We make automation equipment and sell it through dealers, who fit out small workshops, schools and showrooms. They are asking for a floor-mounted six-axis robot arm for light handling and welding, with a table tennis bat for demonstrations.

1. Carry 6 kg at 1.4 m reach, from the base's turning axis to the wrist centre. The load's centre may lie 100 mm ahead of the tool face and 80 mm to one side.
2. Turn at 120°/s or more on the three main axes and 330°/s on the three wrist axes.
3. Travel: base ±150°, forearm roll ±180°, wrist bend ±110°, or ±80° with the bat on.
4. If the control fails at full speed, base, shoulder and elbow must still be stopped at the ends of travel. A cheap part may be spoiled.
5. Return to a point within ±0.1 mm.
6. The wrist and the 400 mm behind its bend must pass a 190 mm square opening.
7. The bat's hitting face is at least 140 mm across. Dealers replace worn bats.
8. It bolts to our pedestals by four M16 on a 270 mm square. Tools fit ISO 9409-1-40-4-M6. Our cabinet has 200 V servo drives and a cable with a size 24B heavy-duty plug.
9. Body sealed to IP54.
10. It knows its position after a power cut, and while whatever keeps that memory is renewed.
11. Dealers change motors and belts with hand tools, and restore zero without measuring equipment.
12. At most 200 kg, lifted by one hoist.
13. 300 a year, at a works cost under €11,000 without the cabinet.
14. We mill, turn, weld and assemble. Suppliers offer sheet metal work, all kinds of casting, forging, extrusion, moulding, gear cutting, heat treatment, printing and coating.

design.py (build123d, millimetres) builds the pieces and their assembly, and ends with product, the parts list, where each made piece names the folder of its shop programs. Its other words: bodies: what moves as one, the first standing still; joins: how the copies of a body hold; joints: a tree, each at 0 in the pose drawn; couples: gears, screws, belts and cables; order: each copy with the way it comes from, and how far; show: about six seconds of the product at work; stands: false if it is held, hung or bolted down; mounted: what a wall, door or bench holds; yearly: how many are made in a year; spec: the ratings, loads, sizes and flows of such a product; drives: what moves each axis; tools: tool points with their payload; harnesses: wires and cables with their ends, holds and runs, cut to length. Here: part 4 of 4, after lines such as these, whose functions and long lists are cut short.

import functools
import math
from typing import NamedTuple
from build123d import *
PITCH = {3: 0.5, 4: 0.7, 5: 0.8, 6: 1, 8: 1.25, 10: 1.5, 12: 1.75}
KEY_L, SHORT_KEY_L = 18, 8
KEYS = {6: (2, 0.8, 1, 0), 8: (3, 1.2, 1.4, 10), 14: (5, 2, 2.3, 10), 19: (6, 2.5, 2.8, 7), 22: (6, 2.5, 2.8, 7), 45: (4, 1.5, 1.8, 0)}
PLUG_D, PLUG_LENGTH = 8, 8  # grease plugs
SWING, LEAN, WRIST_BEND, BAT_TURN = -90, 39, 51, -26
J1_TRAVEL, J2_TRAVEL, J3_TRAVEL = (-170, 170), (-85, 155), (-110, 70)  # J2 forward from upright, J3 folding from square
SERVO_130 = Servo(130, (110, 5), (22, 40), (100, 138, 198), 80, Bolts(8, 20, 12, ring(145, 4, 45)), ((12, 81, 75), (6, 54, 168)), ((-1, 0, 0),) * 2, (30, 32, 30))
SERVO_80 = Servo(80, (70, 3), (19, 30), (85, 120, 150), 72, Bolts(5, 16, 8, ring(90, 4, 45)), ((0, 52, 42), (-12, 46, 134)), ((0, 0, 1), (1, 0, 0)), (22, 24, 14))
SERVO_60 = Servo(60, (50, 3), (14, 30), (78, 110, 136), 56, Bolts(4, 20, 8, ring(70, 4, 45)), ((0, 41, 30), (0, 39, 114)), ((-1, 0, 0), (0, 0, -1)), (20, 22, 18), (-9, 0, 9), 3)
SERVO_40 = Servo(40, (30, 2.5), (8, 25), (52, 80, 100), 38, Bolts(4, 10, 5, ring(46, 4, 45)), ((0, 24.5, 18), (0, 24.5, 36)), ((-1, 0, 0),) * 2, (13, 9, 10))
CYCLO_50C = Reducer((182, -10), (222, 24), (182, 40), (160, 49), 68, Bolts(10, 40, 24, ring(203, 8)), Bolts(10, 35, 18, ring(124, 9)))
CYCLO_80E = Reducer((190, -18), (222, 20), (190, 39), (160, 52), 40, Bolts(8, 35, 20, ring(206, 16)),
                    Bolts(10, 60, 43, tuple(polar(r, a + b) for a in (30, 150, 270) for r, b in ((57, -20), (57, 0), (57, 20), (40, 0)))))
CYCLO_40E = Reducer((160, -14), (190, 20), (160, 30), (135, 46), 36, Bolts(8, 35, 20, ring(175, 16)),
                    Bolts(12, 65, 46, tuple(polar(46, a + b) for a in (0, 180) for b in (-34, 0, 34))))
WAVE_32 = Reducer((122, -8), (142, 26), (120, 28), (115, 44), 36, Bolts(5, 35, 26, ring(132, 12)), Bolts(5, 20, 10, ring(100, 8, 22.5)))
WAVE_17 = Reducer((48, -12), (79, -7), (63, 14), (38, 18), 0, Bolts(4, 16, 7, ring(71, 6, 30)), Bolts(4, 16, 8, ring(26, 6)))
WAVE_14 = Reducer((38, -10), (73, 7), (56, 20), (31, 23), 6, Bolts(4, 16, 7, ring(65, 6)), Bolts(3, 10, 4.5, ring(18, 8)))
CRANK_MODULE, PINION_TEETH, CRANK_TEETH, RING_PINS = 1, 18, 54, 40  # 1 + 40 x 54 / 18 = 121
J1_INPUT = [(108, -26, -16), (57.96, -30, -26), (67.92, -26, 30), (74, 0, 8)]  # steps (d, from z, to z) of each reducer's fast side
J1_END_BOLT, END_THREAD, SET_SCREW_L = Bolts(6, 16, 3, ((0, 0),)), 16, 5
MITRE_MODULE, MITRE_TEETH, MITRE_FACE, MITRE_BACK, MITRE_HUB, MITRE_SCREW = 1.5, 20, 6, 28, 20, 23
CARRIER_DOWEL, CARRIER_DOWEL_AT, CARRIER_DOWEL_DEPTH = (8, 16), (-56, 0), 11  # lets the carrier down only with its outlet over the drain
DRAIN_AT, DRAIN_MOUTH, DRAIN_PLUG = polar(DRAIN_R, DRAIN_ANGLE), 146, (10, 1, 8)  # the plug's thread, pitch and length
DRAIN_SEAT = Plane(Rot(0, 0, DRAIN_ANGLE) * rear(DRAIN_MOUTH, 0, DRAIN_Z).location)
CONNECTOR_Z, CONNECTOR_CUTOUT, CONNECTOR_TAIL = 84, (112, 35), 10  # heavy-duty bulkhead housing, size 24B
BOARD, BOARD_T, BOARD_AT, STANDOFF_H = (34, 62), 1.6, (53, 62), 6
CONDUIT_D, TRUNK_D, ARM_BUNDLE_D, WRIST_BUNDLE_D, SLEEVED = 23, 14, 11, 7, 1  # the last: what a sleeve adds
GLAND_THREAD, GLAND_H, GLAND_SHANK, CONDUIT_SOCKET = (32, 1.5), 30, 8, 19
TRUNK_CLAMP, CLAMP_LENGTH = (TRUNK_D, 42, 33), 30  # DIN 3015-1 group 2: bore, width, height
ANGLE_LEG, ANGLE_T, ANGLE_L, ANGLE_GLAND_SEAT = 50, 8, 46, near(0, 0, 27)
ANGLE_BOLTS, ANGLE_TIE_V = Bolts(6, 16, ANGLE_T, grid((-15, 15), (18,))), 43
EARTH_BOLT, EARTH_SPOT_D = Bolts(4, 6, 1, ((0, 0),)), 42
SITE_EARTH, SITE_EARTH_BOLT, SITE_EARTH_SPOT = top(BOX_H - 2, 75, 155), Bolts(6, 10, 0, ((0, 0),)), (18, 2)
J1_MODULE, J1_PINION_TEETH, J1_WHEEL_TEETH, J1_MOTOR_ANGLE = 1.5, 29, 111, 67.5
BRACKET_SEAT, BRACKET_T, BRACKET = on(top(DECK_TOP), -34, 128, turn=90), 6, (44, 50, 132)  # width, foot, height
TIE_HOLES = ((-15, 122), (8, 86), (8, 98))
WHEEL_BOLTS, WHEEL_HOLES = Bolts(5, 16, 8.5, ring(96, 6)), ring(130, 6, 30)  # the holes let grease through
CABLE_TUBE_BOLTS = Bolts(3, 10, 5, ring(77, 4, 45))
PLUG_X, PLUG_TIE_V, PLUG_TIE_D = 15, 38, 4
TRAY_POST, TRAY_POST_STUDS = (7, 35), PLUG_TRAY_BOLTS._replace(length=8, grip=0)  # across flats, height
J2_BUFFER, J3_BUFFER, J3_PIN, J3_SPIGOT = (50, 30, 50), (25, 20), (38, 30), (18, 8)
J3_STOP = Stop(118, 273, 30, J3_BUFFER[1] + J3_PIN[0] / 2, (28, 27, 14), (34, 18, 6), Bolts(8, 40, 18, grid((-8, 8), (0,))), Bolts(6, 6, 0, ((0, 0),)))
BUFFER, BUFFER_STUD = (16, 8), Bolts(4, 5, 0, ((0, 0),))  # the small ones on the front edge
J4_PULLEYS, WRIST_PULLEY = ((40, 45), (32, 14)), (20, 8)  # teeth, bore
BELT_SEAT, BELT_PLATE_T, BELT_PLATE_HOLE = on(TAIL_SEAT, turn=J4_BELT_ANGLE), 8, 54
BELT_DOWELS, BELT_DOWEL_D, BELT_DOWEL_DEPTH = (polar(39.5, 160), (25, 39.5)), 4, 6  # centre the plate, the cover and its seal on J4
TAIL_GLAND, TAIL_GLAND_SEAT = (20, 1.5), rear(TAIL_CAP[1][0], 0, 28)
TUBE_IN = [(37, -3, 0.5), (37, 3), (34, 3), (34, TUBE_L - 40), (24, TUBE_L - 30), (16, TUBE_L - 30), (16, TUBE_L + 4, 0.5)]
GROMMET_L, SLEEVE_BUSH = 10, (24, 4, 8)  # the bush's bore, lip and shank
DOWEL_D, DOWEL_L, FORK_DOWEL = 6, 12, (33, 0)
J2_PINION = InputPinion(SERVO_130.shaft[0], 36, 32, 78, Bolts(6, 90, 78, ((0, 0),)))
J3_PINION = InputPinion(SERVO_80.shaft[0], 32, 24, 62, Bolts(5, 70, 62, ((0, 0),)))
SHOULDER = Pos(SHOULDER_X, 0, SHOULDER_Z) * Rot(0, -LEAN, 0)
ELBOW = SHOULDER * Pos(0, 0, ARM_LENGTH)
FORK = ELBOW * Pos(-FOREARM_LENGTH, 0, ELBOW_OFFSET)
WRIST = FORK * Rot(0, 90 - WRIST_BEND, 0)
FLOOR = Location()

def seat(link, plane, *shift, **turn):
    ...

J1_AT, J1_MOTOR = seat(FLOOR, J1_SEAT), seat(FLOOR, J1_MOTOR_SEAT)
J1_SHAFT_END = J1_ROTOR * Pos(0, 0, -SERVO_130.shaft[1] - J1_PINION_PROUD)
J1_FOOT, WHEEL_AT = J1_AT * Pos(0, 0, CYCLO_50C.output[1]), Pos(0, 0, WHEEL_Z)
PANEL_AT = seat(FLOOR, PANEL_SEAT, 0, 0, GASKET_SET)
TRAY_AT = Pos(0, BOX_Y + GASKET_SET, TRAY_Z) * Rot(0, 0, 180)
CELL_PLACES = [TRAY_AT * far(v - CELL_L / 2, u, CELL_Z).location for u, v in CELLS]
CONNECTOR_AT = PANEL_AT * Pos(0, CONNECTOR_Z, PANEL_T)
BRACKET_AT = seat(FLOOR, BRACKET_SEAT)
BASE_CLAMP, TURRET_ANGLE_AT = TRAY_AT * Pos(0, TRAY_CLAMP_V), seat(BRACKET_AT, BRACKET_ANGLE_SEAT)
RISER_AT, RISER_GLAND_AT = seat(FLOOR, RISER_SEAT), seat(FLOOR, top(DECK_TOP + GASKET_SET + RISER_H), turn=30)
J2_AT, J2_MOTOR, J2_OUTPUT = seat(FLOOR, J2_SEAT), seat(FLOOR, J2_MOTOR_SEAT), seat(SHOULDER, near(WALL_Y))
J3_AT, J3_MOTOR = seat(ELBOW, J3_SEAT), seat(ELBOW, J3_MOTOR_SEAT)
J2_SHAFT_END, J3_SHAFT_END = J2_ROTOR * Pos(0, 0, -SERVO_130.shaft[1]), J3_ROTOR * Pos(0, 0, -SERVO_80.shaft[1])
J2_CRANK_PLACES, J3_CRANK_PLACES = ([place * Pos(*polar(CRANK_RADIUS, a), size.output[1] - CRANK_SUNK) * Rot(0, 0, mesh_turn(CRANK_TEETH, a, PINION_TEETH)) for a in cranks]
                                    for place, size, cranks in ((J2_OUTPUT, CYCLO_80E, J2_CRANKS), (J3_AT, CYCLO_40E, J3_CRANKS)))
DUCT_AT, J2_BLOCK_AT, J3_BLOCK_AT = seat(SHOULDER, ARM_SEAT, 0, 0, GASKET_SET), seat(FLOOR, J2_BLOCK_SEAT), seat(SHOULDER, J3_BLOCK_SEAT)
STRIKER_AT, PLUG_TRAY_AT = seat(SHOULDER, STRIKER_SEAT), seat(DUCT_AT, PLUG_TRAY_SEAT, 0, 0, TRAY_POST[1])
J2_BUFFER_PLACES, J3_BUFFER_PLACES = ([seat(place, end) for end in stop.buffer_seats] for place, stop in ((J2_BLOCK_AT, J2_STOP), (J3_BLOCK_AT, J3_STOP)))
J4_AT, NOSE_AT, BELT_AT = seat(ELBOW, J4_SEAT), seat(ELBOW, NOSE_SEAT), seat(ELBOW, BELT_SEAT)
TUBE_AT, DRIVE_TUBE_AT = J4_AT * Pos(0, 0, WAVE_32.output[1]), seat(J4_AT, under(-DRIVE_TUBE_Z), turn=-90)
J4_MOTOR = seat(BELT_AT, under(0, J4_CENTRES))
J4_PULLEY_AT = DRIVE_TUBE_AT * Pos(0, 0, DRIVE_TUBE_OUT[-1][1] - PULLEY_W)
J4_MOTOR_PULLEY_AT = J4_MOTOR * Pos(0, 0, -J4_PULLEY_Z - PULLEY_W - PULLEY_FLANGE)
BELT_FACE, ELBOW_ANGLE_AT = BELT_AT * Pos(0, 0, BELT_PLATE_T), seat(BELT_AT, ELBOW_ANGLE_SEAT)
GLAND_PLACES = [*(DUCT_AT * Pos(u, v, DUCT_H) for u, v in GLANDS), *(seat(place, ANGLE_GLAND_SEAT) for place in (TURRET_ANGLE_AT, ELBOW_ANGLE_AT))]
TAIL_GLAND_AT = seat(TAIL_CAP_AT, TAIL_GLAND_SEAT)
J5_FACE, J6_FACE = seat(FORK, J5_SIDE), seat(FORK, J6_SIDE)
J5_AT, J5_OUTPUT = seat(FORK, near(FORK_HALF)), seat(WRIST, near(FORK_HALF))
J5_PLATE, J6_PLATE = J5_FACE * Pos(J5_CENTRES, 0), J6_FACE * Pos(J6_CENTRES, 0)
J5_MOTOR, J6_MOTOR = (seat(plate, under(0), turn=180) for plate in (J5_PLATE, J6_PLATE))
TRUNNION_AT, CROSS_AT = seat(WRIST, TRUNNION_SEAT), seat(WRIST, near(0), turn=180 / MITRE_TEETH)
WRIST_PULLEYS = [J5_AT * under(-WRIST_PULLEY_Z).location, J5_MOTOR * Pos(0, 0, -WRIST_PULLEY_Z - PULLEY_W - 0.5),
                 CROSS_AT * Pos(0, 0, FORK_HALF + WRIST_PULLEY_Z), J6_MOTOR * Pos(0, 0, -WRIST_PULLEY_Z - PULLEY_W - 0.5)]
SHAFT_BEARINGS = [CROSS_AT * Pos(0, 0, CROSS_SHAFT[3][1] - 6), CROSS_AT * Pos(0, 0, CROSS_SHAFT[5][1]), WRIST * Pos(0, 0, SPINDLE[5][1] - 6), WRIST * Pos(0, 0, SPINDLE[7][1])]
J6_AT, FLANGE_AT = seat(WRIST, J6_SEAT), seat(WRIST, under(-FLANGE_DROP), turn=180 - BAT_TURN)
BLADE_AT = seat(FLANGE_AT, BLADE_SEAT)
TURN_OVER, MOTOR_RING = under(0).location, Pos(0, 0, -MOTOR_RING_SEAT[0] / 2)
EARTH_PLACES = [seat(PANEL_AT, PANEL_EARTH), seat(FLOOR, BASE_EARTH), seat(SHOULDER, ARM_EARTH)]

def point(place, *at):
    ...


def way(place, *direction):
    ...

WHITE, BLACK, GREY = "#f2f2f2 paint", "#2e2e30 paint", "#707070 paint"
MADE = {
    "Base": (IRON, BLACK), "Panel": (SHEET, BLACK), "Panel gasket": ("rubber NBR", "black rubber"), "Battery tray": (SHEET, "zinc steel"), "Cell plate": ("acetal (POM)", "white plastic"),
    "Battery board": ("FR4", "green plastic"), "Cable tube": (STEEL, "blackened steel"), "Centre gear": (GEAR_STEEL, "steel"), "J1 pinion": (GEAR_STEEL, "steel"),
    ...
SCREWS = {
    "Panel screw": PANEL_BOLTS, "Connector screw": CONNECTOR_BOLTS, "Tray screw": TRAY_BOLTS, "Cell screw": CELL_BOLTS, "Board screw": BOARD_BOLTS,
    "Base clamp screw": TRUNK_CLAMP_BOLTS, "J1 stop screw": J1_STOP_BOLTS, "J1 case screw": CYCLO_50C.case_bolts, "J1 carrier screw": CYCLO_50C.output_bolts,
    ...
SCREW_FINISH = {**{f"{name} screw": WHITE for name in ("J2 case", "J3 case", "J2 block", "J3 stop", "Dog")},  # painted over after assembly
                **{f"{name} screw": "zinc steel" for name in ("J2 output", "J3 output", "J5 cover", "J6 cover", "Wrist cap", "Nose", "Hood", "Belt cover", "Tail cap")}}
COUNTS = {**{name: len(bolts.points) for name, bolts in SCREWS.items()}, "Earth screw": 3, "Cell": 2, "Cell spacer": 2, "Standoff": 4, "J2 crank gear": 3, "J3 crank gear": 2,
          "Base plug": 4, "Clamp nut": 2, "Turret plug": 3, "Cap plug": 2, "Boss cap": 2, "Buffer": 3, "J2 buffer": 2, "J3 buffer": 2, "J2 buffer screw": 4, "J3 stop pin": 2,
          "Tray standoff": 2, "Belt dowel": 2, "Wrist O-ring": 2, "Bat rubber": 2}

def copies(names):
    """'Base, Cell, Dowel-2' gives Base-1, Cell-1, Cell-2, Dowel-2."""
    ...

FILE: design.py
def thread(d, start, end, male=False, pitch=None):
    return {"male": male, "d": d, "pitch": pitch or PITCH[d], "from": list(start), "to": list(end)}


def threads(bolts, z, depth=None):
    return [thread(bolts.d, (u, v, z), (u, v, z - (depth or bolts.thread_depth))) for u, v in bolts.points]


def stud_thread(stud):
    return thread(stud.d, (0, 0, 0), (0, 0, -stud.length), True)


def gland_thread(size):
    return thread(size[0], (0, 0, 0), (0, 0, -GLAND_SHANK), True, size[1])


def unit(bought, parts, material="steel"):
    """The parts of one bought unit: name, finish, grams and threads."""
    return {name: {"bought": bought, "material": material, "finish": finish, "grams": grams, **({"threads": rest[0]} if rest else {})} for name, finish, grams, *rest in parts}


def servo_unit(axis, size, rating, grams, end_screw=0):
    """A motor that carries a pinion stands in its reducer's grease, and is ordered with an oil seal."""
    shaft_end = [[thread(end_screw, (0, 0, -size.shaft[1]), (0, 0, END_THREAD - size.shaft[1]))]] if end_screw else []
    return unit(f"AC servo motor 200 V {rating}, {size.square} flange, with keyed shaft, {'shaft oil seal, ' * bool(end_screw)}24 V holding brake and 17-bit absolute encoder ({axis})",
                [(f"{axis} motor", WHITE, 0.58 * grams), (f"{axis} brake", WHITE, 0.18 * grams), (f"{axis} encoder", "#d8d8d8 paint", 0.04 * grams), (f"{axis} rotor", "steel", 0.2 * grams, *shaft_end)])


def bearing_unit(name, bought, grams):
    return unit(bought, [(f"{name} inner", "steel", 0.4 * grams), (f"{name} outer", "steel", 0.6 * grams)])


def output_threads(size):
    return threads(size.output_bolts, size.output[1])


def rubber_part(bought, grams):
    return {"bought": bought, "material": "rubber NBR", "finish": "black rubber", "grams": grams}


BOUGHT = {
    **servo_unit("J1", SERVO_130, "1.5 kW, 7.2 N m at 2000 rpm, 3500 at most", 8500, J1_END_BOLT.d), **servo_unit("J2", SERVO_130, "1.5 kW, 7.2 N m at 2000 rpm, 3500 at most", 8500, J2_PINION.screw.d),
    **servo_unit("J3", SERVO_80, "750 W, 2.4 N m at 3000 rpm, 5000 at most", 3100, J3_PINION.screw.d), **servo_unit("J4", SERVO_60, "400 W, 1.27 N m at 3000 rpm, 5000 at most", 1700),
    **servo_unit("J5", SERVO_40, "100 W, 0.32 N m at 3000 rpm, 6000 at most", 650), **servo_unit("J6", SERVO_40, "100 W, 0.32 N m at 3000 rpm, 6000 at most", 650),
    **unit("hollow cycloidal reducer size 50C, 490 N m, with main bearings, input sleeve and dowel hole", [
        ("J1 reducer case", WHITE, 5600), ("J1 reducer carrier", "steel", 9000, output_threads(CYCLO_50C) + threads(CABLE_TUBE_BOLTS, CYCLO_50C.output[1])),
        ("J1 reducer input", "steel", 1000, threads(WHEEL_BOLTS, J1_INPUT[0][2], 10))]),
    **unit("cycloidal reducer size 80E, 784 N m, ratio 121, with main bearings", [
        ("J2 reducer case", WHITE, 4600), ("J2 reducer carrier", "steel", 7600, output_threads(CYCLO_80E)), ("J2 crank gear", "steel", 300)]),
    **unit("cycloidal reducer size 40E, 412 N m, ratio 121, with main bearings", [
        ("J3 reducer case", WHITE, 3400), ("J3 reducer carrier", "steel", 5300, output_threads(CYCLO_40E)), ("J3 crank gear", "steel", 300)]),
    **unit("hollow strain wave reducer size 32, ratio 50, 99 N m, sealed, with crossed roller bearing", [
        ("J4 circular spline", "steel", 1300), ("J4 flexspline", "steel", 2400, output_threads(WAVE_32)), ("J4 wave generator", "steel", 600)]),
    **unit("strain wave reducer size 17, ratio 80, 29 N m, sealed, with input shaft and crossed roller bearing", [
        ("J5 circular spline", "steel", 400), ("J5 flexspline", "steel", 220, output_threads(WAVE_17)), ("J5 wave generator", "steel", 60)]),
    **unit("strain wave reducer size 14, ratio 50, 7 N m, with crossed roller bearing", [
        ("J6 circular spline", GREY, 340), ("J6 flexspline", "blackened steel", 150, output_threads(WAVE_14)), ("J6 wave generator", "steel", 30)]),
    **bearing_unit("Centre bearing", "ball bearing 6813, 65 x 85 x 10", 128), **bearing_unit("Drive bearing", "sealed ball bearing 6809-2RS, 45 x 58 x 7", 40),
    **bearing_unit("J5 bearing", "sealed ball bearing 6810-2RS, 50 x 65 x 7", 52),
    **bearing_unit("Shaft bearing", "sealed ball bearing 6900-2RS, 10 x 22 x 6", 9),
    "J1 output seal": rubber_part("radial shaft seal 160 x 175 x 8", 50), "J2 output seal": rubber_part("radial shaft seal 160 x 180 x 8", 60),
    "J3 output seal": rubber_part("radial shaft seal 135 x 150 x 8", 42), "Tube seal": rubber_part("radial shaft seal 50 x 62 x 5", 9),
    "Forearm seal": rubber_part("radial shaft seal 85 x 100 x 8", 28), "Sleeve seal": rubber_part("radial shaft seal 32 x 42 x 5", 5),
    "Cross shaft seal": rubber_part("radial shaft seal 10 x 19 x 7", 3), "Trunnion O-ring": rubber_part("O-ring 31 x 2", 0.4),
    "J1 O-ring": rubber_part("O-ring 175 x 2", 2), "J2 O-ring": rubber_part("O-ring 183 x 2", 2), "J3 O-ring": rubber_part("O-ring 154 x 2", 2),  # stretched 2% in their grooves
    "J2 carrier O-ring": rubber_part("O-ring 154 x 2", 2), "J3 carrier O-ring": rubber_part("O-ring 129 x 2", 2), "Tube O-ring": rubber_part("O-ring 63 x 2", 1),
    "Wrist O-ring": rubber_part("O-ring 33 x 1.5", 0.2), "J6 O-ring": rubber_part("O-ring 44 x 1.5", 0.3), "Drain O-ring": rubber_part("O-ring 12 x 1.5", 0.1),
    "Motor O-ring": rubber_part("O-ring 110 x 1.5", 1), "J3 motor O-ring": rubber_part("O-ring 70 x 1.5", 0.5),
    "J4 belt": rubber_part("toothed belt HTD 430-5M-9", 15), "J5 belt": rubber_part("toothed belt HTD 410-5M-9", 14), "J6 belt": rubber_part("toothed belt HTD 510-5M-9", 18),
    "Grommet": rubber_part("slit strain-relief grommet 32 x 10", 8),
    **unit("mitre gear module 1.5, 20 teeth, hardened, bore 8 with keyway", [("Mitre gear", "steel", 35, [thread(4, (MITRE_HUB / 2, 0, MITRE_SCREW), (5, 0, MITRE_SCREW))])]),
    **unit("polyurethane buffer 16 x 8 with M4 steel stud", [("Buffer", "#d8d8d8 plastic", 5, [stud_thread(BUFFER_STUD)])], "TPU"),
    **unit("polyurethane block buffer {} x {} x {}, 95 Shore A, with bonded steel sole for two M6".format(*J2_BUFFER), [("J2 buffer", "#d8d8d8 plastic", 135)], "TPU"),
    **unit("polyurethane buffer {} x {}, 95 Shore A, with steel striker plate and M6 stud".format(*J3_BUFFER), [("J3 buffer", "#d8d8d8 plastic", 28, [stud_thread(J3_STOP.buffer_bolts)])], "TPU"),
    **{name: {"bought": f"socket earth screw M{bolt.d} x {bolt.length} with captive toothed washer", "material": "steel", "finish": "zinc steel", "grams": grams,
              "threads": [stud_thread(bolt)]} for name, bolt, grams in (("Earth screw", EARTH_BOLT, 2), ("Site earth screw", SITE_EARTH_BOLT, 6))},
    **unit("taper screw plug DIN 906 M10 x 1", [("Drain plug", "blackened steel", 4, [thread(DRAIN_PLUG[0], (0, 0, 0), (0, 0, -DRAIN_PLUG[2]), True, DRAIN_PLUG[1])])]),
    **unit("ribbed push-in plug for a 4 mm hole", [("Zero plug", "white plastic", 0.2)], "LDPE"),
    **unit("ribbed push-in plug for a 6 mm hole", [("J5 zero plug", "white plastic", 0.3)], "LDPE"),
    **{name: {"bought": f"parallel key DIN 6885 A {KEYS[d][0]} x {KEYS[d][0]} x {SHORT_KEY_L}", "material": "steel", "finish": "steel", "grams": grams}
       for name, d, grams in (("J4 key", J4_PULLEYS[0][1], 0.9), ("Wrist key", WRIST_PULLEY[1], 0.5), ("J6 key", WAVE_14.bore, 0.2))},
    **unit("shaft end washer 3.2 x 11 x 2", [("J6 end washer", "steel", 1.4)]),
    **unit("shaft end washer 6.4 x 30 x 3", [("End washer", "steel", 16)]),
    **{name: {"bought": f"screw plug M8 with captive sealing washer ({name.lower()})", "material": "steel", "finish": BLACK if name == "Cap plug" else "zinc steel", "grams": 6,
              "threads": [thread(PLUG_D, (0, 0, 0), (0, 0, -PLUG_LENGTH), True)]} for name in ("Base plug", "Turret plug", "Elbow plug", "Wrist plug", "Cap plug")},
    **unit("heavy-duty connector 24B, bulkhead housing and modular frame with two leading PE contacts: 6 x 40 A 690 V, 12 x 16 A 500 V, 12 x 10 A and 36 signal contacts",
           [("Connector", "grey paint", 380)], "aluminium"),
    **unit("lithium cell ER14505 3.6 V with leads", [("Cell", "blue plastic", 19)]),
    **unit("spacer sleeve 4.3 x 7 x 15", [("Cell spacer", "white plastic", 0.4)], "PA6"),
    **unit("hexagon standoff M3 x 6, male-female", [("Standoff", "brass", 1, [thread(3, (0, 0, 0), (0, 0, -5), True), thread(3, (0, 0, STANDOFF_H), (0, 0, 1))])], "brass"),
    **unit(f"split cable clamp DIN 3015-1 group 2, bore {TRUNK_CLAMP[0]}", [("Trunk clamp", "black plastic", 30)], "PP"),
    **unit(f"hexagon standoff M4 x {TRAY_POST[1]}, male-female", [
        ("Tray standoff", "brass", 12, [stud_thread(TRAY_POST_STUDS), thread(TRAY_POST_STUDS.d, (0, 0, TRAY_POST[1]), (0, 0, TRAY_POST[1] - TRAY_POST_STUDS.length))])], "brass"),
    **unit("ribbed end bush for tube 32 x 1.5", [("Sleeve bush", "black plastic", 3)], "PA6"),
    **unit("split cable gland M20 x 1.5, for 6 to 10 mm", [("Tail gland", "black plastic", 15, [gland_thread(TAIL_GLAND)])], "PA6"),
    **unit("split cable gland M32 x 1.5, for 13 to 18 mm", [("Riser gland", "black plastic", 35, [gland_thread(GLAND_THREAD)])], "PA6"),
    **unit("split conduit fitting M32 x 1.5, with strain relief for 9 to 13 mm", [("Gland", "black plastic", 35, [gland_thread(GLAND_THREAD)])], "PA6"),
    "Clamp nut": {"bought": "ISO4032 M6"}, "Set screw": {"bought": f"ISO4026 M4x{SET_SCREW_L}"}, "Dowel": {"bought": f"ISO2338 {DOWEL_D}x{DOWEL_L}"},
    "Belt dowel": {"bought": f"ISO2338 {BELT_DOWEL_D}x{BELT_PLATE_T + 2 * BELT_DOWEL_DEPTH}"}, "Carrier dowel": {"bought": "ISO2338 {}x{}".format(*CARRIER_DOWEL)},
}


def motor(axis):
    return f"{axis} motor, {axis} brake, {axis} encoder"


BODIES = {
    "base": "Base",
    "turret": f"""Turret, J1 reducer case, J1 output seal, J1 O-ring, J1 case screw, Centre bearing outer, Tube seal, {motor('J1')}, J1 motor screw, Turret plug, Dog, Dog screw,
        Hood, Hood screw, Clamp bracket, Bracket screw, Gland bracket-1, Turret bracket screw, Motor O-ring-1, Motor O-ring-2, J2 reducer case, J2 output seal, J2 O-ring, J2 case screw, {motor('J2')},
        J2 motor screw, J2 buffer block, J2 buffer, J2 block screw, J2 buffer screw, Riser gasket, Riser, Riser screw, Riser gland, Gland-3""",
    "lower arm": """Lower arm, J2 reducer carrier, J2 output screw, Boss cap, Cap plug, Buffer, Harness gasket, Harness cover, Harness cover screw, Gland-1, Gland-2,
        Tray standoff, Plug tray, Plug tray screw, J2 washer ring, J3 washer ring, J2 striker, J2 stop screw, J3 buffer block, J3 buffer, J3 block screw,
        J3 reducer carrier, J3 output screw, J2 carrier O-ring, J3 carrier O-ring, Earth screw-3""",
    "elbow": f"""Elbow housing, J3 reducer case, J3 output seal, J3 O-ring, J3 case screw, {motor('J3')}, J3 motor screw, J3 stop pin, J3 stop screw, Elbow plug, Zero plug,
        J4 circular spline, J4 case screw, Drive bearing outer, Belt plate, Belt plate screw, {motor('J4')}, Nut plate, J4 motor screw, Belt dowel, J4 belt, Belt cover, Sleeve seal,
        Belt gasket, Belt cover screw, Tail gasket, Tail cap, Tail cap screw, Tail gland, Gland bracket-2, Elbow bracket screw, Gland-4, J3 motor O-ring, Nose plate, Forearm seal, Nose screw""",
    "forearm": f"""Forearm tube, J4 flexspline, J4 output screw, Sleeve ring, Cable sleeve, Sleeve bush, Grommet, Dowel-1, Wrist fork, Fork screw, Crotch plate, Crotch screw, Motor plate-1,
        Motor plate-2, J5 plate screw, J6 plate screw, {motor('J5')}, J5 motor screw, {motor('J6')}, J6 motor screw, J5 belt, J6 belt, J5 gasket, J6 gasket, J5 cover, J6 cover,
        J5 cover screw, J6 cover screw, J5 circular spline, J5 case screw, J5 bearing outer, Fork washer ring, J5 zero plug, Crotch gasket""",
    "wrist": """Wrist body, J5 flexspline, J5 output screw, Wrist cap, Wrist cap screw, Wrist plug, Trunnion, Bearing retainer, Trunnion screw, J5 bearing inner,
        Shaft bearing outer-1, Shaft bearing outer-2, Shaft bearing outer-3, Shaft bearing outer-4, J6 circular spline, J6 case screw,
        Cross shaft seal, Trunnion O-ring, Wrist O-ring, J6 O-ring""",
    "flange": "Tool flange, J6 flexspline, J6 output screw, Dowel-2, Bat holder, Holder screw, Blade, Bat rubber, Blade clamp, Blade screw",
    "J1 input": "Centre gear, J1 reducer input, Centre gear screw, Centre bearing inner",
    "J1 rotor": "J1 rotor, J1 pinion, End washer, J1 pinion screw",
    "J2 rotor": "J2 rotor, J2 pinion, J2 pinion screw",
    "J3 rotor": "J3 rotor, J3 pinion, J3 pinion screw",
    **{f"{axis} crank {k + 1}": f"{axis} crank gear-{k + 1}" for axis in ("J2", "J3") for k in range(COUNTS[f"{axis} crank gear"])},
    "J4 input": "Drive tube, J4 wave generator, Drive bearing inner, J4 pulley, J4 key, Set screw-1",
    "J4 rotor": "J4 rotor, J4 motor pulley, Set screw-2",
    "J5 input": "J5 wave generator, Wrist pulley-1, Set screw-3",
    "J5 rotor": "J5 rotor, Wrist pulley-2, Set screw-4",
    "J6 cross shaft": "Cross shaft, Wrist pulley-3, Set screw-5, Mitre gear-1, Set screw-7, Wrist key-1, Wrist key-2, Shaft bearing inner-1, Shaft bearing inner-2",
    "J6 rotor": "J6 rotor, Wrist pulley-4, Set screw-6",
    "J6 input": "J6 spindle, J6 wave generator, J6 key, J6 end washer, J6 end screw, Mitre gear-2, Set screw-8, Wrist key-3, Shaft bearing inner-3, Shaft bearing inner-4",
}


def hinge(name, parent, place, moves=None, travel=None, pose=0):
    """About the z of a place."""
    return {"name": name, "type": "hinge", "on": parent, "moves": moves or name, "at": point(place), "axis": way(place), **({"range": [a - pose for a in travel]} if travel else {})}


def couple(follows, drive, between, **how):
    return {"follows": follows, "drive": drive, "between": copies(between), **how}


def put(names, place=None, travel=60, *direction):
    return {"put": copies(names), **({"from": way(place, *direction), "travel": travel} if place is not None else {})}


def fit(place, travel, *names):
    """Several steps from the same side."""
    return [put(name, place, travel) for name in names]


def group(name, *steps):
    return {"group": name, "steps": list(steps)}


def set_on(name, place, k, direction=1):
    """A pulley or gear goes on its shaft, and then its set screw goes in."""
    return [put(name, place, 50, 0, 0, direction), put(f"Set screw-{k}", place, 45, 1, 0, 0)]


def key_in(name, shaft):
    return put(name, shaft, 6, 1, 0, 0)


def under_disc(name, lift):
    """The shoulder's disc overhangs the J1 axis: what stands there comes in from the rear, and is then let down."""
    return {"put": copies(name), "path": [[0, 0, lift], [200, -20, 0]]}


def bearing(name, k=1):
    return f"{name} inner-{k}, {name} outer-{k}"


def wave_unit(axis):
    return f"{axis} circular spline, {axis} flexspline, {axis} wave generator"


def wrist_drive(axis, k, place):
    return group(f"{axis} drive", put(f"{motor(axis)}, {axis} rotor"), put(f"Motor plate-{k}", place * TURN_OVER), put(f"{axis} motor screw", place, 120),
                 *set_on(f"Wrist pulley-{2 * k}", WRIST_PULLEYS[2 * k - 1], 2 + 2 * k, -1))


# The J4 belt runs round the harness: to change it, the wrist motors are unplugged and their wires drawn back.
# The inline plugs pass through the gland brackets' and the harness cover's holes one after the other, and are mated and tied to the tray before the cover is screwed down.
# The wrist's plugs pass through the tail cap first, and go onto their motors outside the fork's windows.
# Two-part conduits, split clamps, glands and the grommet close round the laid harness; each comes as one piece
ORDER = [
    put("Base"), *fit(FLOOR, 60, "Base plug", "Drain O-ring", "Carrier dowel", "Site earth screw"), put("Drain plug", seat(FLOOR, DRAIN_SEAT), 30),
    group("cable tube", put("Cable tube"), put("Tube O-ring", FLOOR, 130)),
    group("J1 reducer", put("J1 reducer case, J1 reducer carrier, J1 reducer input"), put("J1 output seal", J1_AT), put("J1 O-ring", FLOOR),
          *fit(J1_AT, 130, "@cable tube", "Cable tube screw"), *fit(FLOOR, 70, "Centre gear", "Centre gear screw", bearing("Centre bearing"))),
    group("turret", put("Turret"), *fit(J1_AT, 100, "Tube seal", "@J1 reducer", "J1 case screw")),
    *fit(FLOOR, 120, "J1 stop", "J1 stop screw", "@turret"), put("J1 carrier screw", J1_AT, 50), *fit(J2_MOTOR, 70, "Dog", "Dog screw"),
    under_disc("Riser gasket", 7), under_disc("Riser", 7), *fit(FLOOR, 90, "Riser screw", "Turret plug-1", "Clamp bracket", "Bracket screw"),
    *fit(TURRET_ANGLE_AT, 45, "Gland bracket-1", "Turret bracket screw"),
    put("Turret plug-2, Turret plug-3", J2_MOTOR, 30),
    *[group(f"{axis} drive", put(f"{motor(axis)}, {axis} rotor"), *fit(end * TURN_OVER, 110, *parts))
      for axis, end, parts in (("J1", J1_SHAFT_END, ("J1 pinion", "End washer", "J1 pinion screw")), ("J2", J2_SHAFT_END, ("J2 pinion", "J2 pinion screw")),
                               ("J3", J3_SHAFT_END, ("J3 pinion", "J3 pinion screw")))],
    *[group(f"{axis} reducer", put(f"{axis} reducer case, {axis} reducer carrier, {axis} crank gear"), put(f"{axis} output seal", place), put(f"{axis} carrier O-ring", place),
            put(f"{axis} O-ring", place * TURN_OVER))
      for axis, place in (("J2", J2_AT), ("J3", J3_AT))],
    *fit(FLOOR, 280, "Motor O-ring-1", "@J1 drive", "J1 motor screw"),
    group("J2 buffers", put("J2 buffer block"), *[step for k, place in enumerate(J2_BUFFER_PLACES, 1)
                                                  for step in fit(place, 70, f"J2 buffer-{k}", f"J2 buffer screw-{2 * k - 1}, J2 buffer screw-{2 * k}")]),
    group("J3 buffers", put("J3 buffer block"), *[put(f"J3 buffer-{k}", place, 12) for k, place in enumerate(J3_BUFFER_PLACES, 1)]),
    *fit(J2_AT, 80, "@J2 reducer", "J2 case screw", "@J2 buffers", "J2 block screw"), *fit(J2_MOTOR, 300, "Motor O-ring-2", "@J2 drive", "J2 motor screw"),
    group("lower arm", put("Lower arm"), *fit(DUCT_AT, 70, "@J3 buffers", "J3 block screw", "J2 striker", "J2 stop screw"), put("Buffer", SHOULDER, 20, -1, 0, 0)),
    *fit(J2_AT, 100, "@lower arm", "J2 washer ring", "J2 output screw", "Boss cap-1", "Cap plug-1"),
    group("drive tube", put("Drive tube"), put(bearing("Drive bearing"), BELT_AT), key_in("J4 key", DRIVE_TUBE_AT)),
    group("elbow", put("Elbow housing"), *fit(J3_AT, 80, "@J3 reducer", "J3 case screw", "J3 stop pin", "J3 stop screw"),
          *fit(J3_MOTOR, 220, "Elbow plug", "Zero plug", "J3 motor O-ring", "@J3 drive", "J3 motor screw"), *fit(J4_AT, 200, wave_unit("J4"), "J4 case screw"),
          *fit(BELT_AT, 180, "@drive tube", "Belt dowel", "Belt plate", "Belt plate screw"), put(f"{motor('J4')}, J4 rotor", J4_MOTOR, 200), put("Nut plate", BELT_AT),
          put("J4 motor screw", J4_MOTOR, 170), *set_on("J4 pulley", J4_PULLEY_AT, 1), put("J4 belt", BELT_AT), *set_on("J4 motor pulley", J4_MOTOR_PULLEY_AT, 2, -1)),
    put("@elbow", J3_MOTOR), *fit(J3_AT, 90, "J3 washer ring", "J3 output screw", "Boss cap-2", "Cap plug-2"),
    group("sleeve", put("Sleeve ring"), *fit(TUBE_AT * TURN_OVER, 60, "Cable sleeve", "Sleeve bush")),
    group("tube", put("Forearm tube"), put("@sleeve", TUBE_AT * TURN_OVER), put("Dowel-1", TUBE_AT)),
    group("nose", put("Nose plate"), put("Forearm seal", NOSE_AT)), group("belt cover", put("Belt cover"), put("Sleeve seal", BELT_AT)),
    *fit(J4_AT, 280, "@tube", "J4 output screw", "@nose", "Nose screw"), *fit(BELT_AT, 100, "Belt gasket", "@belt cover", "Belt cover screw", "Gland bracket-2", "Elbow bracket screw"),
    *fit(J4_AT, 360, "Wrist fork", "Fork washer ring", "Fork screw", "Grommet"),
    wrist_drive("J5", 1, J5_MOTOR), wrist_drive("J6", 2, J6_MOTOR),
    *fit(J6_FACE, 120, "@J6 drive", "J6 plate screw"), *fit(J5_FACE, 120, "@J5 drive", "J5 plate screw"),
    group("panel", put("Panel"), *fit(PANEL_AT, 40, "Connector", "Connector screw"), *fit(PANEL_AT * TURN_OVER, 60, "Earth screw-1", "Battery tray"), put("Tray screw", PANEL_AT),
          *fit(FLOOR, 60, "Standoff", "Battery board", "Board screw", "Cell spacer", "Cell pad", "Cell", "Cell plate", "Cell screw", "Trunk clamp", "Base clamp screw"),
          put("Clamp nut", J1_AT, 30)),
    put("Earth screw-2", J1_AT, 30), put("Earth screw-3", DUCT_AT),
    *fit(PANEL_AT, 130, "Panel gasket", "@panel", "Panel screw"), *fit(J1_AT, 30, "Floor gasket", "Floor plate", "Floor plate screw"),
    under_disc("Riser gland", 9), put("Gland-3", GLAND_PLACES[2], 15),
    group("harness cover", put("Harness cover"), *fit(PLUG_TRAY_AT, 60, "Tray standoff", "Plug tray", "Plug tray screw")),
    *fit(DUCT_AT, 60, "Harness gasket", "@harness cover", "Harness cover screw", "Gland-1, Gland-2"), put("Gland-4", GLAND_PLACES[3], 15),
    *fit(BELT_AT, 60, "Tail gasket", "Tail cap", "Tail cap screw"), put("Tail gland", TAIL_GLAND_AT, 15),
    *fit(J4_AT, 180, "Crotch gasket", "Crotch plate", "Crotch screw"),
    group("spindle", put("J6 spindle"), put(bearing("Shaft bearing", 3), WRIST * TURN_OVER, 90), put(bearing("Shaft bearing", 4), WRIST), key_in("Wrist key-3, J6 key", WRIST)),
    group("wrist body", put("Wrist body"), put("Wrist O-ring-1", WRIST), put("Wrist O-ring-2", J5_FACE), put("J6 O-ring", J6_AT)),
    put("@wrist body", J4_AT, 160), *fit(J5_FACE, 50, wave_unit("J5"), "J5 case screw"), put("J5 output screw", J6_FACE, 120),
    *fit(WRIST, 130, "@spindle", "Wrist cap", "Wrist cap screw"), put("Mitre gear-2", J6_AT, 80), put("Set screw-8", WRIST, 45, 1, 0, 0), put("Wrist plug", WRIST, 15, 1, 0, 0),
    group("cross shaft", put("Cross shaft"), put(bearing("Shaft bearing", 1), J5_FACE), put(bearing("Shaft bearing", 2), J6_FACE), key_in("Wrist key-1", CROSS_AT)),
    group("trunnion", put("Trunnion"), put("Trunnion O-ring", J5_FACE), *fit(J6_FACE, 60, bearing("J5 bearing"), "@cross shaft"), *set_on("Mitre gear-1", CROSS_AT, 7, -1)),
    group("retainer", put("Bearing retainer"), put("Cross shaft seal", J5_FACE)),
    *fit(J6_FACE, 70, "@trunnion", "@retainer", "Trunnion screw"), key_in("Wrist key-2", CROSS_AT),
    *fit(J6_AT, 50, "J6 wave generator", "J6 end washer", "J6 end screw", "J6 circular spline, J6 flexspline", "J6 case screw", "Tool flange", "J6 output screw", "Dowel-2"),
    *set_on("Wrist pulley-1", WRIST_PULLEYS[0], 3), *set_on("Wrist pulley-3", WRIST_PULLEYS[2], 5),
    *fit(J5_FACE, 50, "J5 zero plug", "J5 belt", "J5 gasket", "J5 cover", "J5 cover screw"), *fit(J6_FACE, 50, "J6 belt", "J6 gasket", "J6 cover", "J6 cover screw"),
    *fit(FLOOR, 200, "Hood", "Hood screw"),
    group("bat", put("Blade"), put("Bat rubber-1", BLADE_AT), put("Bat rubber-2", BLADE_AT * TURN_OVER)),
    *fit(FLANGE_AT, 60, "Bat holder", "Holder screw", "@bat"), *fit(BLADE_AT, 40, "Blade clamp", "Blade screw"),
]

# Supply. The controller stands in a cabinet of its own, and all rails but the last enter at the base's connector.
#   Motors: six 200 V three-phase servo drives, U, V, W and PE to each; 8, 8, 4, 2.4, 1.1 and 1.1 A, three times that at the peak.
#   Brakes: 24 V from the safety board, one switched pair each, 0.9 to 0.3 A. The cabinet's stop button cuts the drives and drops the brakes.
#   Encoders: 5 V, 0.15 A, from each drive. RS-485 data is a thin screened twisted pair, its screen on a pin at each end; supply and backup are single wires.
#   Backup: 3.6 V, 60 uA an encoder, from the two cells through the battery board.
#   Earth: from the connector's two leading PE contacts to a splice; turret, elbow and forearm through their motors' PE wires; panel, base and lower arm
#   by wires of their own. The site's earth goes to the screw on the connector box.
#   The cabinet's breakers and the drives' current limits guard the rails; diodes and a 100 ohm resistor guard the cells.
SERVO_WIRING = {  # motor, its place, plugs for power and encoder, power wire, motor and brake amps. Only the plugs inside the fork are unsealed.
    "J1": (SERVO_130, J1_MOTOR, ("M23 6", "M17 7"), "1.5 mm2", 8, 0.9), "J2": (SERVO_130, J2_MOTOR, ("M23 6", "M17 7"), "1.5 mm2", 8, 0.9),
    "J3": (SERVO_80, J3_MOTOR, ("M17 6", "M12 8"), "0.75 mm2", 4, 0.45), "J4": (SERVO_60, J4_MOTOR, ("M12 power 6", "M12 8"), "0.5 mm2", 2.4, 0.35),
    "J5": (SERVO_40, J5_MOTOR, ("Micro-Fit 2x3", "Micro-Fit 2x4"), "AWG22", 1.1, 0.3), "J6": (SERVO_40, J6_MOTOR, ("Micro-Fit 2x3", "Micro-Fit 2x4"), "AWG22", 1.1, 0.3),
}
AXES = list(SERVO_WIRING)
WIRE = "flex PTFE 600 V"
POWER_CORES = [("U", "red"), ("V", "white"), ("W", "black"), ("PE", "green-yellow"), ("BRAKE+", "orange"), ("BRAKE-", "grey")]
ENCODER_CORES = [("5V", "red", 0.15), ("0V", "black", 0.15), ("SD+", "blue", 0.02), ("SD-", "violet", 0.02), ("SCREEN", "screen", 0), ("VBAT", "pink", 0.001), ("GND", "brown", 0.001)]
DATA_CORES, COMMON_NETS = ("SD+", "SD-", "SCREEN"), ("PE", "VBAT", "GND")
BRAKE_PIN, SIGNAL_PIN, PE_PINS = 19, 31, (67, 68)  # of the base's connector: 1 to 6 bear 40 A, 7 to 18 bear 16 A
EARTHS = [("panel earth", (0, 1, 0), "1.5 mm2"), ("base earth", (1, 0, 0), "1.5 mm2"), ("arm earth", (1, 0, 0), "0.75 mm2")]
INLINE = {"elbow": (("J3", "J4"), -PLUG_X), "wrist": (("J5", "J6"), PLUG_X)}  # plug pairs inside the lower arm, where the two harnesses part: their axes, and their side of the tray
INLINE_PLUGS = {"power": ("Mini-Fit 2x6", -5, -3, 75, 28), "encoder": ("Micro-Fit 2x7", 7, 6, 87, 30)}  # kind, level of plug and tie on the tray, lead to the tie and on to the plug
GRIP_AT, SOCKET_AT = 5, 16  # above a gland's shoulder
PARTS_AT = {axis: name for name, (axes, _) in INLINE.items() for axis in axes}


def servo_plugs(axes):
    plugs = {}
    for axis in axes:
        size, place, kinds = SERVO_WIRING[axis][:3]
        for name, part, kind, mouth, out in zip(("power", "encoder"), ("motor", "encoder"), kinds, size.sockets, size.outs):
            plugs[f"{axis} {name}"] = {"on": f"{axis} {part}-1", "by": kind, "at": point(place, *mouth), "out": way(place, *out), "row": way(place, *Vector(0, 1, 0).cross(Vector(out))),
                                       "keyed": "by its branch's length and an axis label"}
    return plugs


def inline_plugs(other, end):
    return {f"{name} {use}": {"body": "lower arm", "by": kind, "at": point(PLUG_TRAY_AT, u, 0, w), "out": way(PLUG_TRAY_AT, 0, end, 0), "row": way(PLUG_TRAY_AT, 1, 0, 0),
                              "mates": f"{other}.{name} {use}", "keyed": "by its housing's colour and a label"}
            for name, (_, u) in INLINE.items() for use, (kind, w, *_) in INLINE_PLUGS.items()}


def inline_ties(end):
    return {f"{name} {use} tie": {"tie": "Plug tray-1", "at": point(PLUG_TRAY_AT, u, end * PLUG_TIE_V, w), "along": way(PLUG_TRAY_AT, 0, 1, 0), "after": "Plug tray screw-1"}
            for name, (_, u) in INLINE.items() for use, (_, _, w, *_) in INLINE_PLUGS.items()}


def net(axis, name):
    return name if name in COMMON_NETS else f"{axis}_{name}"


def pins(axis, end, count):
    """An axis's share of a plug's pins."""
    before = AXES.index(axis) if end == "base" else INLINE[end][0].index(axis) if end in INLINE else 0
    return range(count * before + 1, count * (before + 1) + 1)


def power_wires(axis, start, end):
    size, amps, brake_amps = SERVO_WIRING[axis][3:]
    loads = [(size, amps)] * 3 + [(size, 0)] + [("AWG22", brake_amps)] * 2
    froms, tos = ([f"{name} power.{pin}" for pin in pins(axis, name, len(POWER_CORES))] for name in (start, end))
    if start == "base":
        froms = [*(f"base.{pin}" for pin in pins(axis, start, 3)), "earth splice.1", *(f"base.{BRAKE_PIN - 1 + pin}" for pin in pins(axis, start, 2))]
    return [[net(axis, name), a, b, f"{wire} {WIRE} {colour}", load] for (name, colour), a, b, (wire, load) in zip(POWER_CORES, froms, tos, loads)]


def encoder_pins(axis, end):
    """Plug and pin of each core. In the base, the backup pair goes to the battery board."""
    if end == "base":
        return [*(("base", SIGNAL_PIN - 1 + pin) for pin in pins(axis, end, 6)[:5]), *(("backup", pin) for pin in pins(axis, end, 2))]
    return [(f"{end} encoder", pin) for pin in pins(axis, end, len(ENCODER_CORES))]


def encoder_wires(axis, start, end):
    return [[net(axis, name), "{}.{}".format(*a), "{}.{}".format(*b), f"AWG26 flex PTFE {colour}", amps]
            for (name, colour, amps), a, b in zip(ENCODER_CORES, encoder_pins(axis, start), encoder_pins(axis, end)) if name not in DATA_CORES]


def data_cable(axis, start, end):
    froms, tos = encoder_pins(axis, start), encoder_pins(axis, end)
    return {"kind": "1x2xAWG26 screened twisted-pair PTFE robot cable", "d": 2.8, "from": froms[0][0], "to": tos[0][0],
            "cores": [[net(axis, name), str(a), str(b), colour, amps] for (name, colour, amps), (_, a), (_, b) in zip(ENCODER_CORES, froms, tos) if name in DATA_CORES]}


def clamped(copy, place, size):
    return {"by": copy, "at": point(place, 0, 0, size[2] / 2), "along": way(place, 0, 1, 0), "after": copy}


def in_gland(copy, place, level=GRIP_AT):
    return {"by": copy, "at": point(place, 0, 0, level), "along": way(place), "after": copy}


def in_fitting(name, k):
    """A conduit fitting holds twice: the wires in its strain relief, and the conduit in its socket."""
    return {f"{name} {part}": in_gland(f"Gland-{k + 1}", GLAND_PLACES[k], level) for part, level in (("gland", GRIP_AT), ("socket", SOCKET_AT))}


def on_angle(copy, place):
    return {"tie": copy, "at": point(place, 0, ANGLE_TIE_V, ANGLE_T + (ARM_BUNDLE_D + SLEEVED) / 2), "along": way(place, 0, 1, 0)}


def run(start, length, link, points, end, cover=None):
    return {"via": [start, length, *(point(link, *p) for p in points), end], **({"cover": cover} if cover else {})}


def conduit(start, length, link, points, end):
    return [*([f"{name} gland", SOCKET_AT - GRIP_AT, f"{name} socket"] for name in (start, end)), run(f"{start} socket", length, link, points, f"{end} socket", "grey conduit 17")]


INLINE_RUNS = [["arm gland", lead, f"{name} {use} tie", tail, f"{name} {use}"] for name in INLINE for use, (*_, lead, tail) in INLINE_PLUGS.items()]
# Along J1 and J4 the fine-stranded wires and the data pairs lie loose and greased, so that each twists by itself. The pairs bear the least, 716 degrees a metre.
# J1's 170 degrees fall on 270 mm inside the tube and the riser, 630 a metre, and J4's 210 on 405 mm, 520 a metre. The holds are closed with both axes at zero.
LOWER_HARNESS = {
    "name": "Lower", "after": "Fork screw-1",
    "ends": {"base": {"on": "Panel-1", "drawn": "Connector-1", "by": f"heavy-duty {PE_PINS[-1]}", "amps": 16, "at": point(CONNECTOR_AT, 0, 0, -CONNECTOR_TAIL), "out": way(CONNECTOR_AT, 0, 0, -1),
                      "fitted_in_place": True},  # its contacts go down the riser and the J1 tube, and are then clipped into their modules
             "earth splice": {"by": "splice", "at": point(BASE_CLAMP, -28, -50, 30), "along": way(BASE_CLAMP, -1, 0, 0)},
             **{name: {"on": f"Earth screw-{k + 1}", "by": "ring M4", "at": point(EARTH_PLACES[k]), "out": way(EARTH_PLACES[k], *out), "row": way(EARTH_PLACES[k])}
                for k, (name, out, _) in enumerate(EARTHS)},
             "backup": {"board": "Battery board-1", "ref": "J3"}, **servo_plugs(AXES[:2]), **inline_plugs("Upper", 1)},
    "holds": {"base clamp": clamped("Trunk clamp-1", BASE_CLAMP, TRUNK_CLAMP), "riser gland": in_gland("Riser gland-1", RISER_GLAND_AT),
              "base breakout": {"at": point(BASE_CLAMP, 0, -24, TRUNK_CLAMP[2] / 2), "along": way(BASE_CLAMP, 0, 1, 0)},
              "turret breakout": {"at": [-46, 62, 420], "along": [0, 0.4, -0.9], "body": "turret"},
              "bracket tie": {"tie": "Clamp bracket-1", "at": point(BRACKET_AT, -TIE_HOLES[1][0], BRACKET_T + 6, (TIE_HOLES[1][1] + TIE_HOLES[2][1]) / 2), "along": way(BRACKET_AT, 1, 0, 0)},
              "turret tie": {"tie": "Clamp bracket-1", "at": point(BRACKET_AT, BRACKET[0] / 2 - 3, BRACKET_T + 6, TIE_HOLES[0][1]), "along": way(BRACKET_AT)},
              "angle tie": on_angle("Gland bracket-1", TURRET_ANGLE_AT), **in_fitting("turret", 2), **in_fitting("arm", 0), **inline_ties(1)},
    "runs": [
        run("base", 60, FLOOR, [], "base breakout"),
        run("base breakout", 24, FLOOR, [], "base clamp"),
        run("base breakout", 47, FLOOR, [], "earth splice"),
        run("base breakout", 135, FLOOR, [(20, 140, 90), (48, 165, 102)], "panel earth"),
        run("backup", 100, FLOOR, [(-38, 122, 102), (-14, 135, 96)], "base breakout"),
        run("base clamp", 150, FLOOR, [(10, 56, 92), (34, 68, 126), (46, 92, 152), (32, 100, 163)], "base earth"),
        run("base clamp", 475, FLOOR, [(0, 50, 66), (0, 15, 44), (0, -20, 46), (0, -28, 78), (0, -12, 115), (0, 0, 200), (0, 0, 330)], "riser gland"),  # its slack lets the battery tray come out
        run("riser gland", 150, FLOOR, [(-20, 26, 456)], "turret breakout", "grey sleeve"),
        run("turret breakout", 72, FLOOR, [(-47, 86, 395)], "bracket tie", "sleeve"),
        run("bracket tie", 100, FLOOR, [(-42, 170, 384)], "J1 power", "sleeve"),
        run("bracket tie", 46, FLOOR, [], "turret tie", "sleeve"),
        run("turret tie", 78, FLOOR, [(-30, 153, 457)], "J1 encoder", "sleeve"),
        run("turret tie", 205, FLOOR, [(-34, 135, 495), (-42, 85, 529)], "J2 power", "sleeve"),
        run("turret tie", 112, FLOOR, [(-46, 164, 488)], "J2 encoder", "sleeve"),
        run("turret breakout", 94, FLOOR, [(-53, 74, 366)], "angle tie", "grey sleeve"),
        run("angle tie", 51, FLOOR, [], "turret gland", "grey sleeve"),
        *conduit("turret", 690, SHOULDER, [(25, 245, -85), (95, 265, 20), (110, 205, 155), (55, 90, 250)], "arm"),  # loops round the J2 motor
        run("arm gland", 150, SHOULDER, [(0, -125, 268), (-10, -145, 245), (-22, -115, 236), (-24, -103, 222)], "arm earth"),  # long enough to fit with the cover off
        *INLINE_RUNS,
    ],
    "wires": [*(wire for axis in AXES for wires in (power_wires, encoder_wires) for wire in wires(axis, "base", PARTS_AT.get(axis, axis))),
              *(["PE", f"base.{pin}", "earth splice.1", f"2.5 mm2 {WIRE} green-yellow"] for pin in PE_PINS),
              *(["PE", "earth splice.1", f"{name}.1", f"{size} {WIRE} green-yellow"] for name, _, size in EARTHS)],
    "cables": [data_cable(axis, "base", PARTS_AT.get(axis, axis)) for axis in AXES],
}
UPPER_HARNESS = {
    "name": "Upper", "after": "Fork screw-1",
    "ends": {**inline_plugs("Lower", -1), **servo_plugs(PARTS_AT)},
    "holds": {**inline_ties(-1), **in_fitting("arm", 1), **in_fitting("elbow", 3),
              "elbow tie": on_angle("Gland bracket-2", ELBOW_ANGLE_AT), "tail gland": in_gland("Tail gland-1", TAIL_GLAND_AT),
              "grommet": {"by": "Grommet-1", "at": point(TUBE_AT, 0, 0, TUBE_IN[-1][1] - GROMMET_L / 2), "along": way(TUBE_AT), "after": "Grommet-1"}},
    "runs": [
        *INLINE_RUNS,
        *conduit("arm", 680, ELBOW, [(25, 100, -205), (55, 210, -140), (60, 255, -40), (48, 240, 40)], "elbow"),  # loops round the J3 motor
        run("elbow gland", 51, ELBOW, [], "elbow tie", "grey sleeve"),
        run("elbow tie", 115, ELBOW, [(42, 100, 50), (54, 84, 28), (54, 78, 4)], "J3 power", "sleeve"),
        run("elbow tie", 49, ELBOW, [], "J3 encoder", "sleeve"),
        run("elbow tie", 135, ELBOW, [(30, 100, 56), (10, 68, 53), (-14, 68, 64)], "J4 power", "sleeve"),
        run("elbow tie", 140, ELBOW, [(20, 104, 58), (-16, 112, 58), (-38, 128, 84)], "J4 encoder", "sleeve"),
        run("elbow tie", 113, ELBOW, [], "tail gland", "grey sleeve"),
        run("tail gland", 469, ELBOW, [(72, 6, 83), (50, 0, 85), (-130, 0, 85), (-300, 0, 85)], "grommet"),
        # these four reach their sockets with the motor drawn out of its window
        run("grommet", 150, FORK, [(240, 12, -18), (205, 30, -26)], "J5 power"),
        run("grommet", 145, FORK, [(240, -8, -18), (205, 0, -26)], "J5 encoder"),
        run("grommet", 135, FORK, [(244, 10, -4), (244, -26, 0)], "J6 power"),
        run("grommet", 140, FORK, [(244, 12, -10), (232, 36, 6), (246, 16, 26)], "J6 encoder"),
    ],
    "wires": [wire for axis, name in PARTS_AT.items() for wires in (power_wires, encoder_wires) for wire in wires(axis, name, axis)],
    "cables": [data_cable(axis, name, axis) for axis, name in PARTS_AT.items()],
}
CELL_LEADS = [{
    "name": f"Cell {k + 1} leads", "after": "Cell screw-1",
    "ends": {"cell": {"on": f"Cell-{k + 1}", "by": "lead", "at": point(place), "out": way(place, 0, 0, -1), "row": way(place, 1, 0, 0), "pitch": 2},
             "board": {"board": "Battery board-1", "ref": f"J{k + 1}", "keyed": "either cell may go on either socket"}},
    "holds": {"tape": {"by": "tape", "on": "Battery tray-1", "at": point(TRAY_AT, 0, 11 + 4 * k, 1.2), "along": way(TRAY_AT, 1, 0, 0)}},
    "runs": [run("cell", 66 - 16 * k, TRAY_AT, [], "tape", "twisted"), run("tape", 105 + 5 * k, TRAY_AT, [(50, 22 + 6 * k, 22), (62, 38 + 11 * k, 30)], "board", "twisted")],
    "wires": [[f"CELL{k + 1}", "cell.1", "board.1", "AWG26 red", 0.001], ["GND", "cell.2", "board.2", "AWG26 black", 0.001]],
} for k, place in enumerate(CELL_PLACES)]

product = {
    "name": "Six-axis industrial robot arm, 6 kg at 1.4 m, with a table tennis bat",
    "yearly": 300,
    "pieces": {**{name: {"folder": name.lower().replace(" ", "_"), "material": material, "finish": finish} for name, (material, finish) in MADE.items()},
               **BOUGHT, **{name: {"bought": f"ISO4762 M{bolts.d}x{bolts.length}", "finish": SCREW_FINISH.get(name, "blackened steel")} for name, bolts in SCREWS.items()}},
    "bodies": {name: copies(names) for name, names in BODIES.items()},
    # Lip seals, dowels and the ribbed bush are drawn without the oversize that they are sold with
    "joins": [*[[*copies(pair), "press"] for pair in (
        "J1 output seal, J1 reducer case", "J2 output seal, J2 reducer case", "J3 output seal, J3 reducer case", "Tube seal, Turret", "Forearm seal, Nose plate",
        "Sleeve seal, Belt cover", "Boss cap-1, Lower arm", "Boss cap-2, Lower arm", "Sleeve ring, Forearm tube", "Grommet, Forearm tube", "Sleeve bush, Cable sleeve", "Dowel-1, Forearm tube",
        "Dowel-2, Tool flange", "Centre bearing inner, Centre gear", "Drive bearing inner, Drive tube", "J5 bearing inner, Trunnion", "Shaft bearing inner-1, Cross shaft",
        "Shaft bearing inner-2, Cross shaft", "Shaft bearing inner-3, J6 spindle", "Shaft bearing inner-4, J6 spindle", "Cable sleeve, Sleeve ring", "Cross shaft seal, Bearing retainer",
        "Belt dowel-1, Elbow housing", "Belt dowel-2, Elbow housing", "Zero plug, Elbow housing", "J5 zero plug, Wrist fork", "Carrier dowel, Base")],
        *[[*copies(pair), "glue"] for pair in ("Bat rubber-1, Blade", "Bat rubber-2, Blade")]],
    # Ranges are the controller's; the hard stops of J1 to J3 lie 2 degrees beyond. With the bat on, its tool data limit J5 to 95 degrees each way.
    "joints": [
        hinge("J1", "base", J1_AT * TURN_OVER, "turret", J1_TRAVEL, SWING),
        hinge("J2", "turret", J2_AT, "lower arm", J2_TRAVEL, LEAN),
        hinge("J3", "lower arm", J3_AT, "elbow", J3_TRAVEL),
        hinge("J4", "elbow", J4_AT, "forearm", (-210, 210)),
        hinge("J5", "forearm", J5_AT, "wrist", (-130, 130), WRIST_BEND),
        hinge("J6", "wrist", J6_AT, "flange", (-2700, 2700)),
        hinge("J1 input", "turret", WHEEL_AT * Pos(0, 0, 24)), hinge("J1 rotor", "turret", J1_MOTOR),
        hinge("J2 rotor", "turret", J2_MOTOR * TURN_OVER), hinge("J3 rotor", "elbow", J3_MOTOR * TURN_OVER),
        *[hinge(f"{axis} crank {k + 1}", "lower arm", place * Pos(0, 0, -36)) for axis, places in (("J2", J2_CRANK_PLACES), ("J3", J3_CRANK_PLACES)) for k, place in enumerate(places)],
        hinge("J4 input", "elbow", BELT_AT * TURN_OVER), hinge("J4 rotor", "elbow", J4_MOTOR),
        hinge("J5 input", "forearm", J5_AT), hinge("J5 rotor", "forearm", J5_MOTOR),
        hinge("J6 input", "wrist", SHAFT_BEARINGS[2] * TURN_OVER), hinge("J6 cross shaft", "wrist", TRUNNION_AT), hinge("J6 rotor", "forearm", J6_PLATE),
    ],
    "couples": [
        couple("J1 input", "J1", "J1 reducer input, J1 reducer carrier", ratio=-32.54, unit=True),
        couple("J1 rotor", "J1 input", "J1 pinion, Centre gear", ratio=-J1_WHEEL_TEETH / J1_PINION_TEETH),
        *[couple(f"{axis} crank {k + 1}", axis, f"{axis} crank gear-{k + 1}, {axis} reducer {part}", ratio=sense * RING_PINS, unit=True)
          for axis, part, sense in (("J2", "carrier", -1), ("J3", "case", 1)) for k in range(COUNTS[f"{axis} crank gear"])],
        # The pinion drives all cranks, which ride round with the carrier; that extra turn is counted into its ratio to the first
        *[couple(f"{axis} rotor", f"{axis} crank 1", f"{axis} pinion, {axis} crank gear-1", ratio=-CRANK_TEETH / PINION_TEETH - 1 / RING_PINS) for axis in ("J2", "J3")],
        *[couple(f"{axis} input", axis, f"{axis} wave generator, {axis} flexspline", ratio=-ratio, unit=True) for axis, ratio in (("J4", 50), ("J5", 80), ("J6", 50))],
        couple("J4 rotor", "J4 input", "J4 motor pulley, J4 pulley", belt="J4 belt-1"),
        couple("J5 rotor", "J5 input", "Wrist pulley-2, Wrist pulley-1", belt="J5 belt-1"),
        couple("J6 cross shaft", "J6 input", "Mitre gear-1, Mitre gear-2", ratio=1),
        couple("J6 rotor", "J6 cross shaft", "Wrist pulley-4, Wrist pulley-3", belt="J6 belt-1"),
    ],
    # Rated and peak are the lesser of the reducer's ratings and of motor torque x ratio x efficiency (cycloidal 0.8, strain wave 0.7).
    "drives": [{"joint": axis, "by": copies(f"{axis} motor, {axis} rotor"), "rated": rated, "peak": peak, "speed": speed, "brake": True, **({"with": "J5"} if axis == "J6" else {})}
               for axis, rated, peak, speed in (("J1", 490, 1225, 140), ("J2", 690, 1960, 160), ("J3", 230, 690, 170), ("J4", 55, 165, 450), ("J5", 17.9, 53, 375), ("J6", 7, 23, 550))],
    "tools": [{"on": "Tool flange-1", "at": point(FLANGE_AT), "payload_kg": 6}],
    "show": [{"move": {"J1": -35, "J2": 10, "J3": 20, "J4": -35, "J5": 15, "J6": -30}, "seconds": 1.2},
             {"move": {"J1": 35, "J2": -10, "J3": -25, "J4": 40, "J5": -30, "J6": 25}, "seconds": 1},
             {"move": {"J1": 55, "J2": -35, "J3": -40, "J4": 90, "J5": -125, "J6": 120}, "seconds": 1.2},
             {"move": {"J1": -10, "J2": 12, "J3": -15, "J4": -60, "J5": 10, "J6": 180}, "seconds": 1.4},
             {"move": {"J1": 0, "J2": 0, "J3": 0, "J4": 0, "J5": 0, "J6": 0}, "seconds": 1.2}],
    "order": ORDER,
    "harnesses": [LOWER_HARNESS, UPPER_HARNESS, *CELL_LEADS],
    "stands": False,
    "mounted": ["Base-1"],
    "spec": {"grams": 160000, "volts": 200, "mates": [["Tool flange-1", "PCD 40"]]},
}
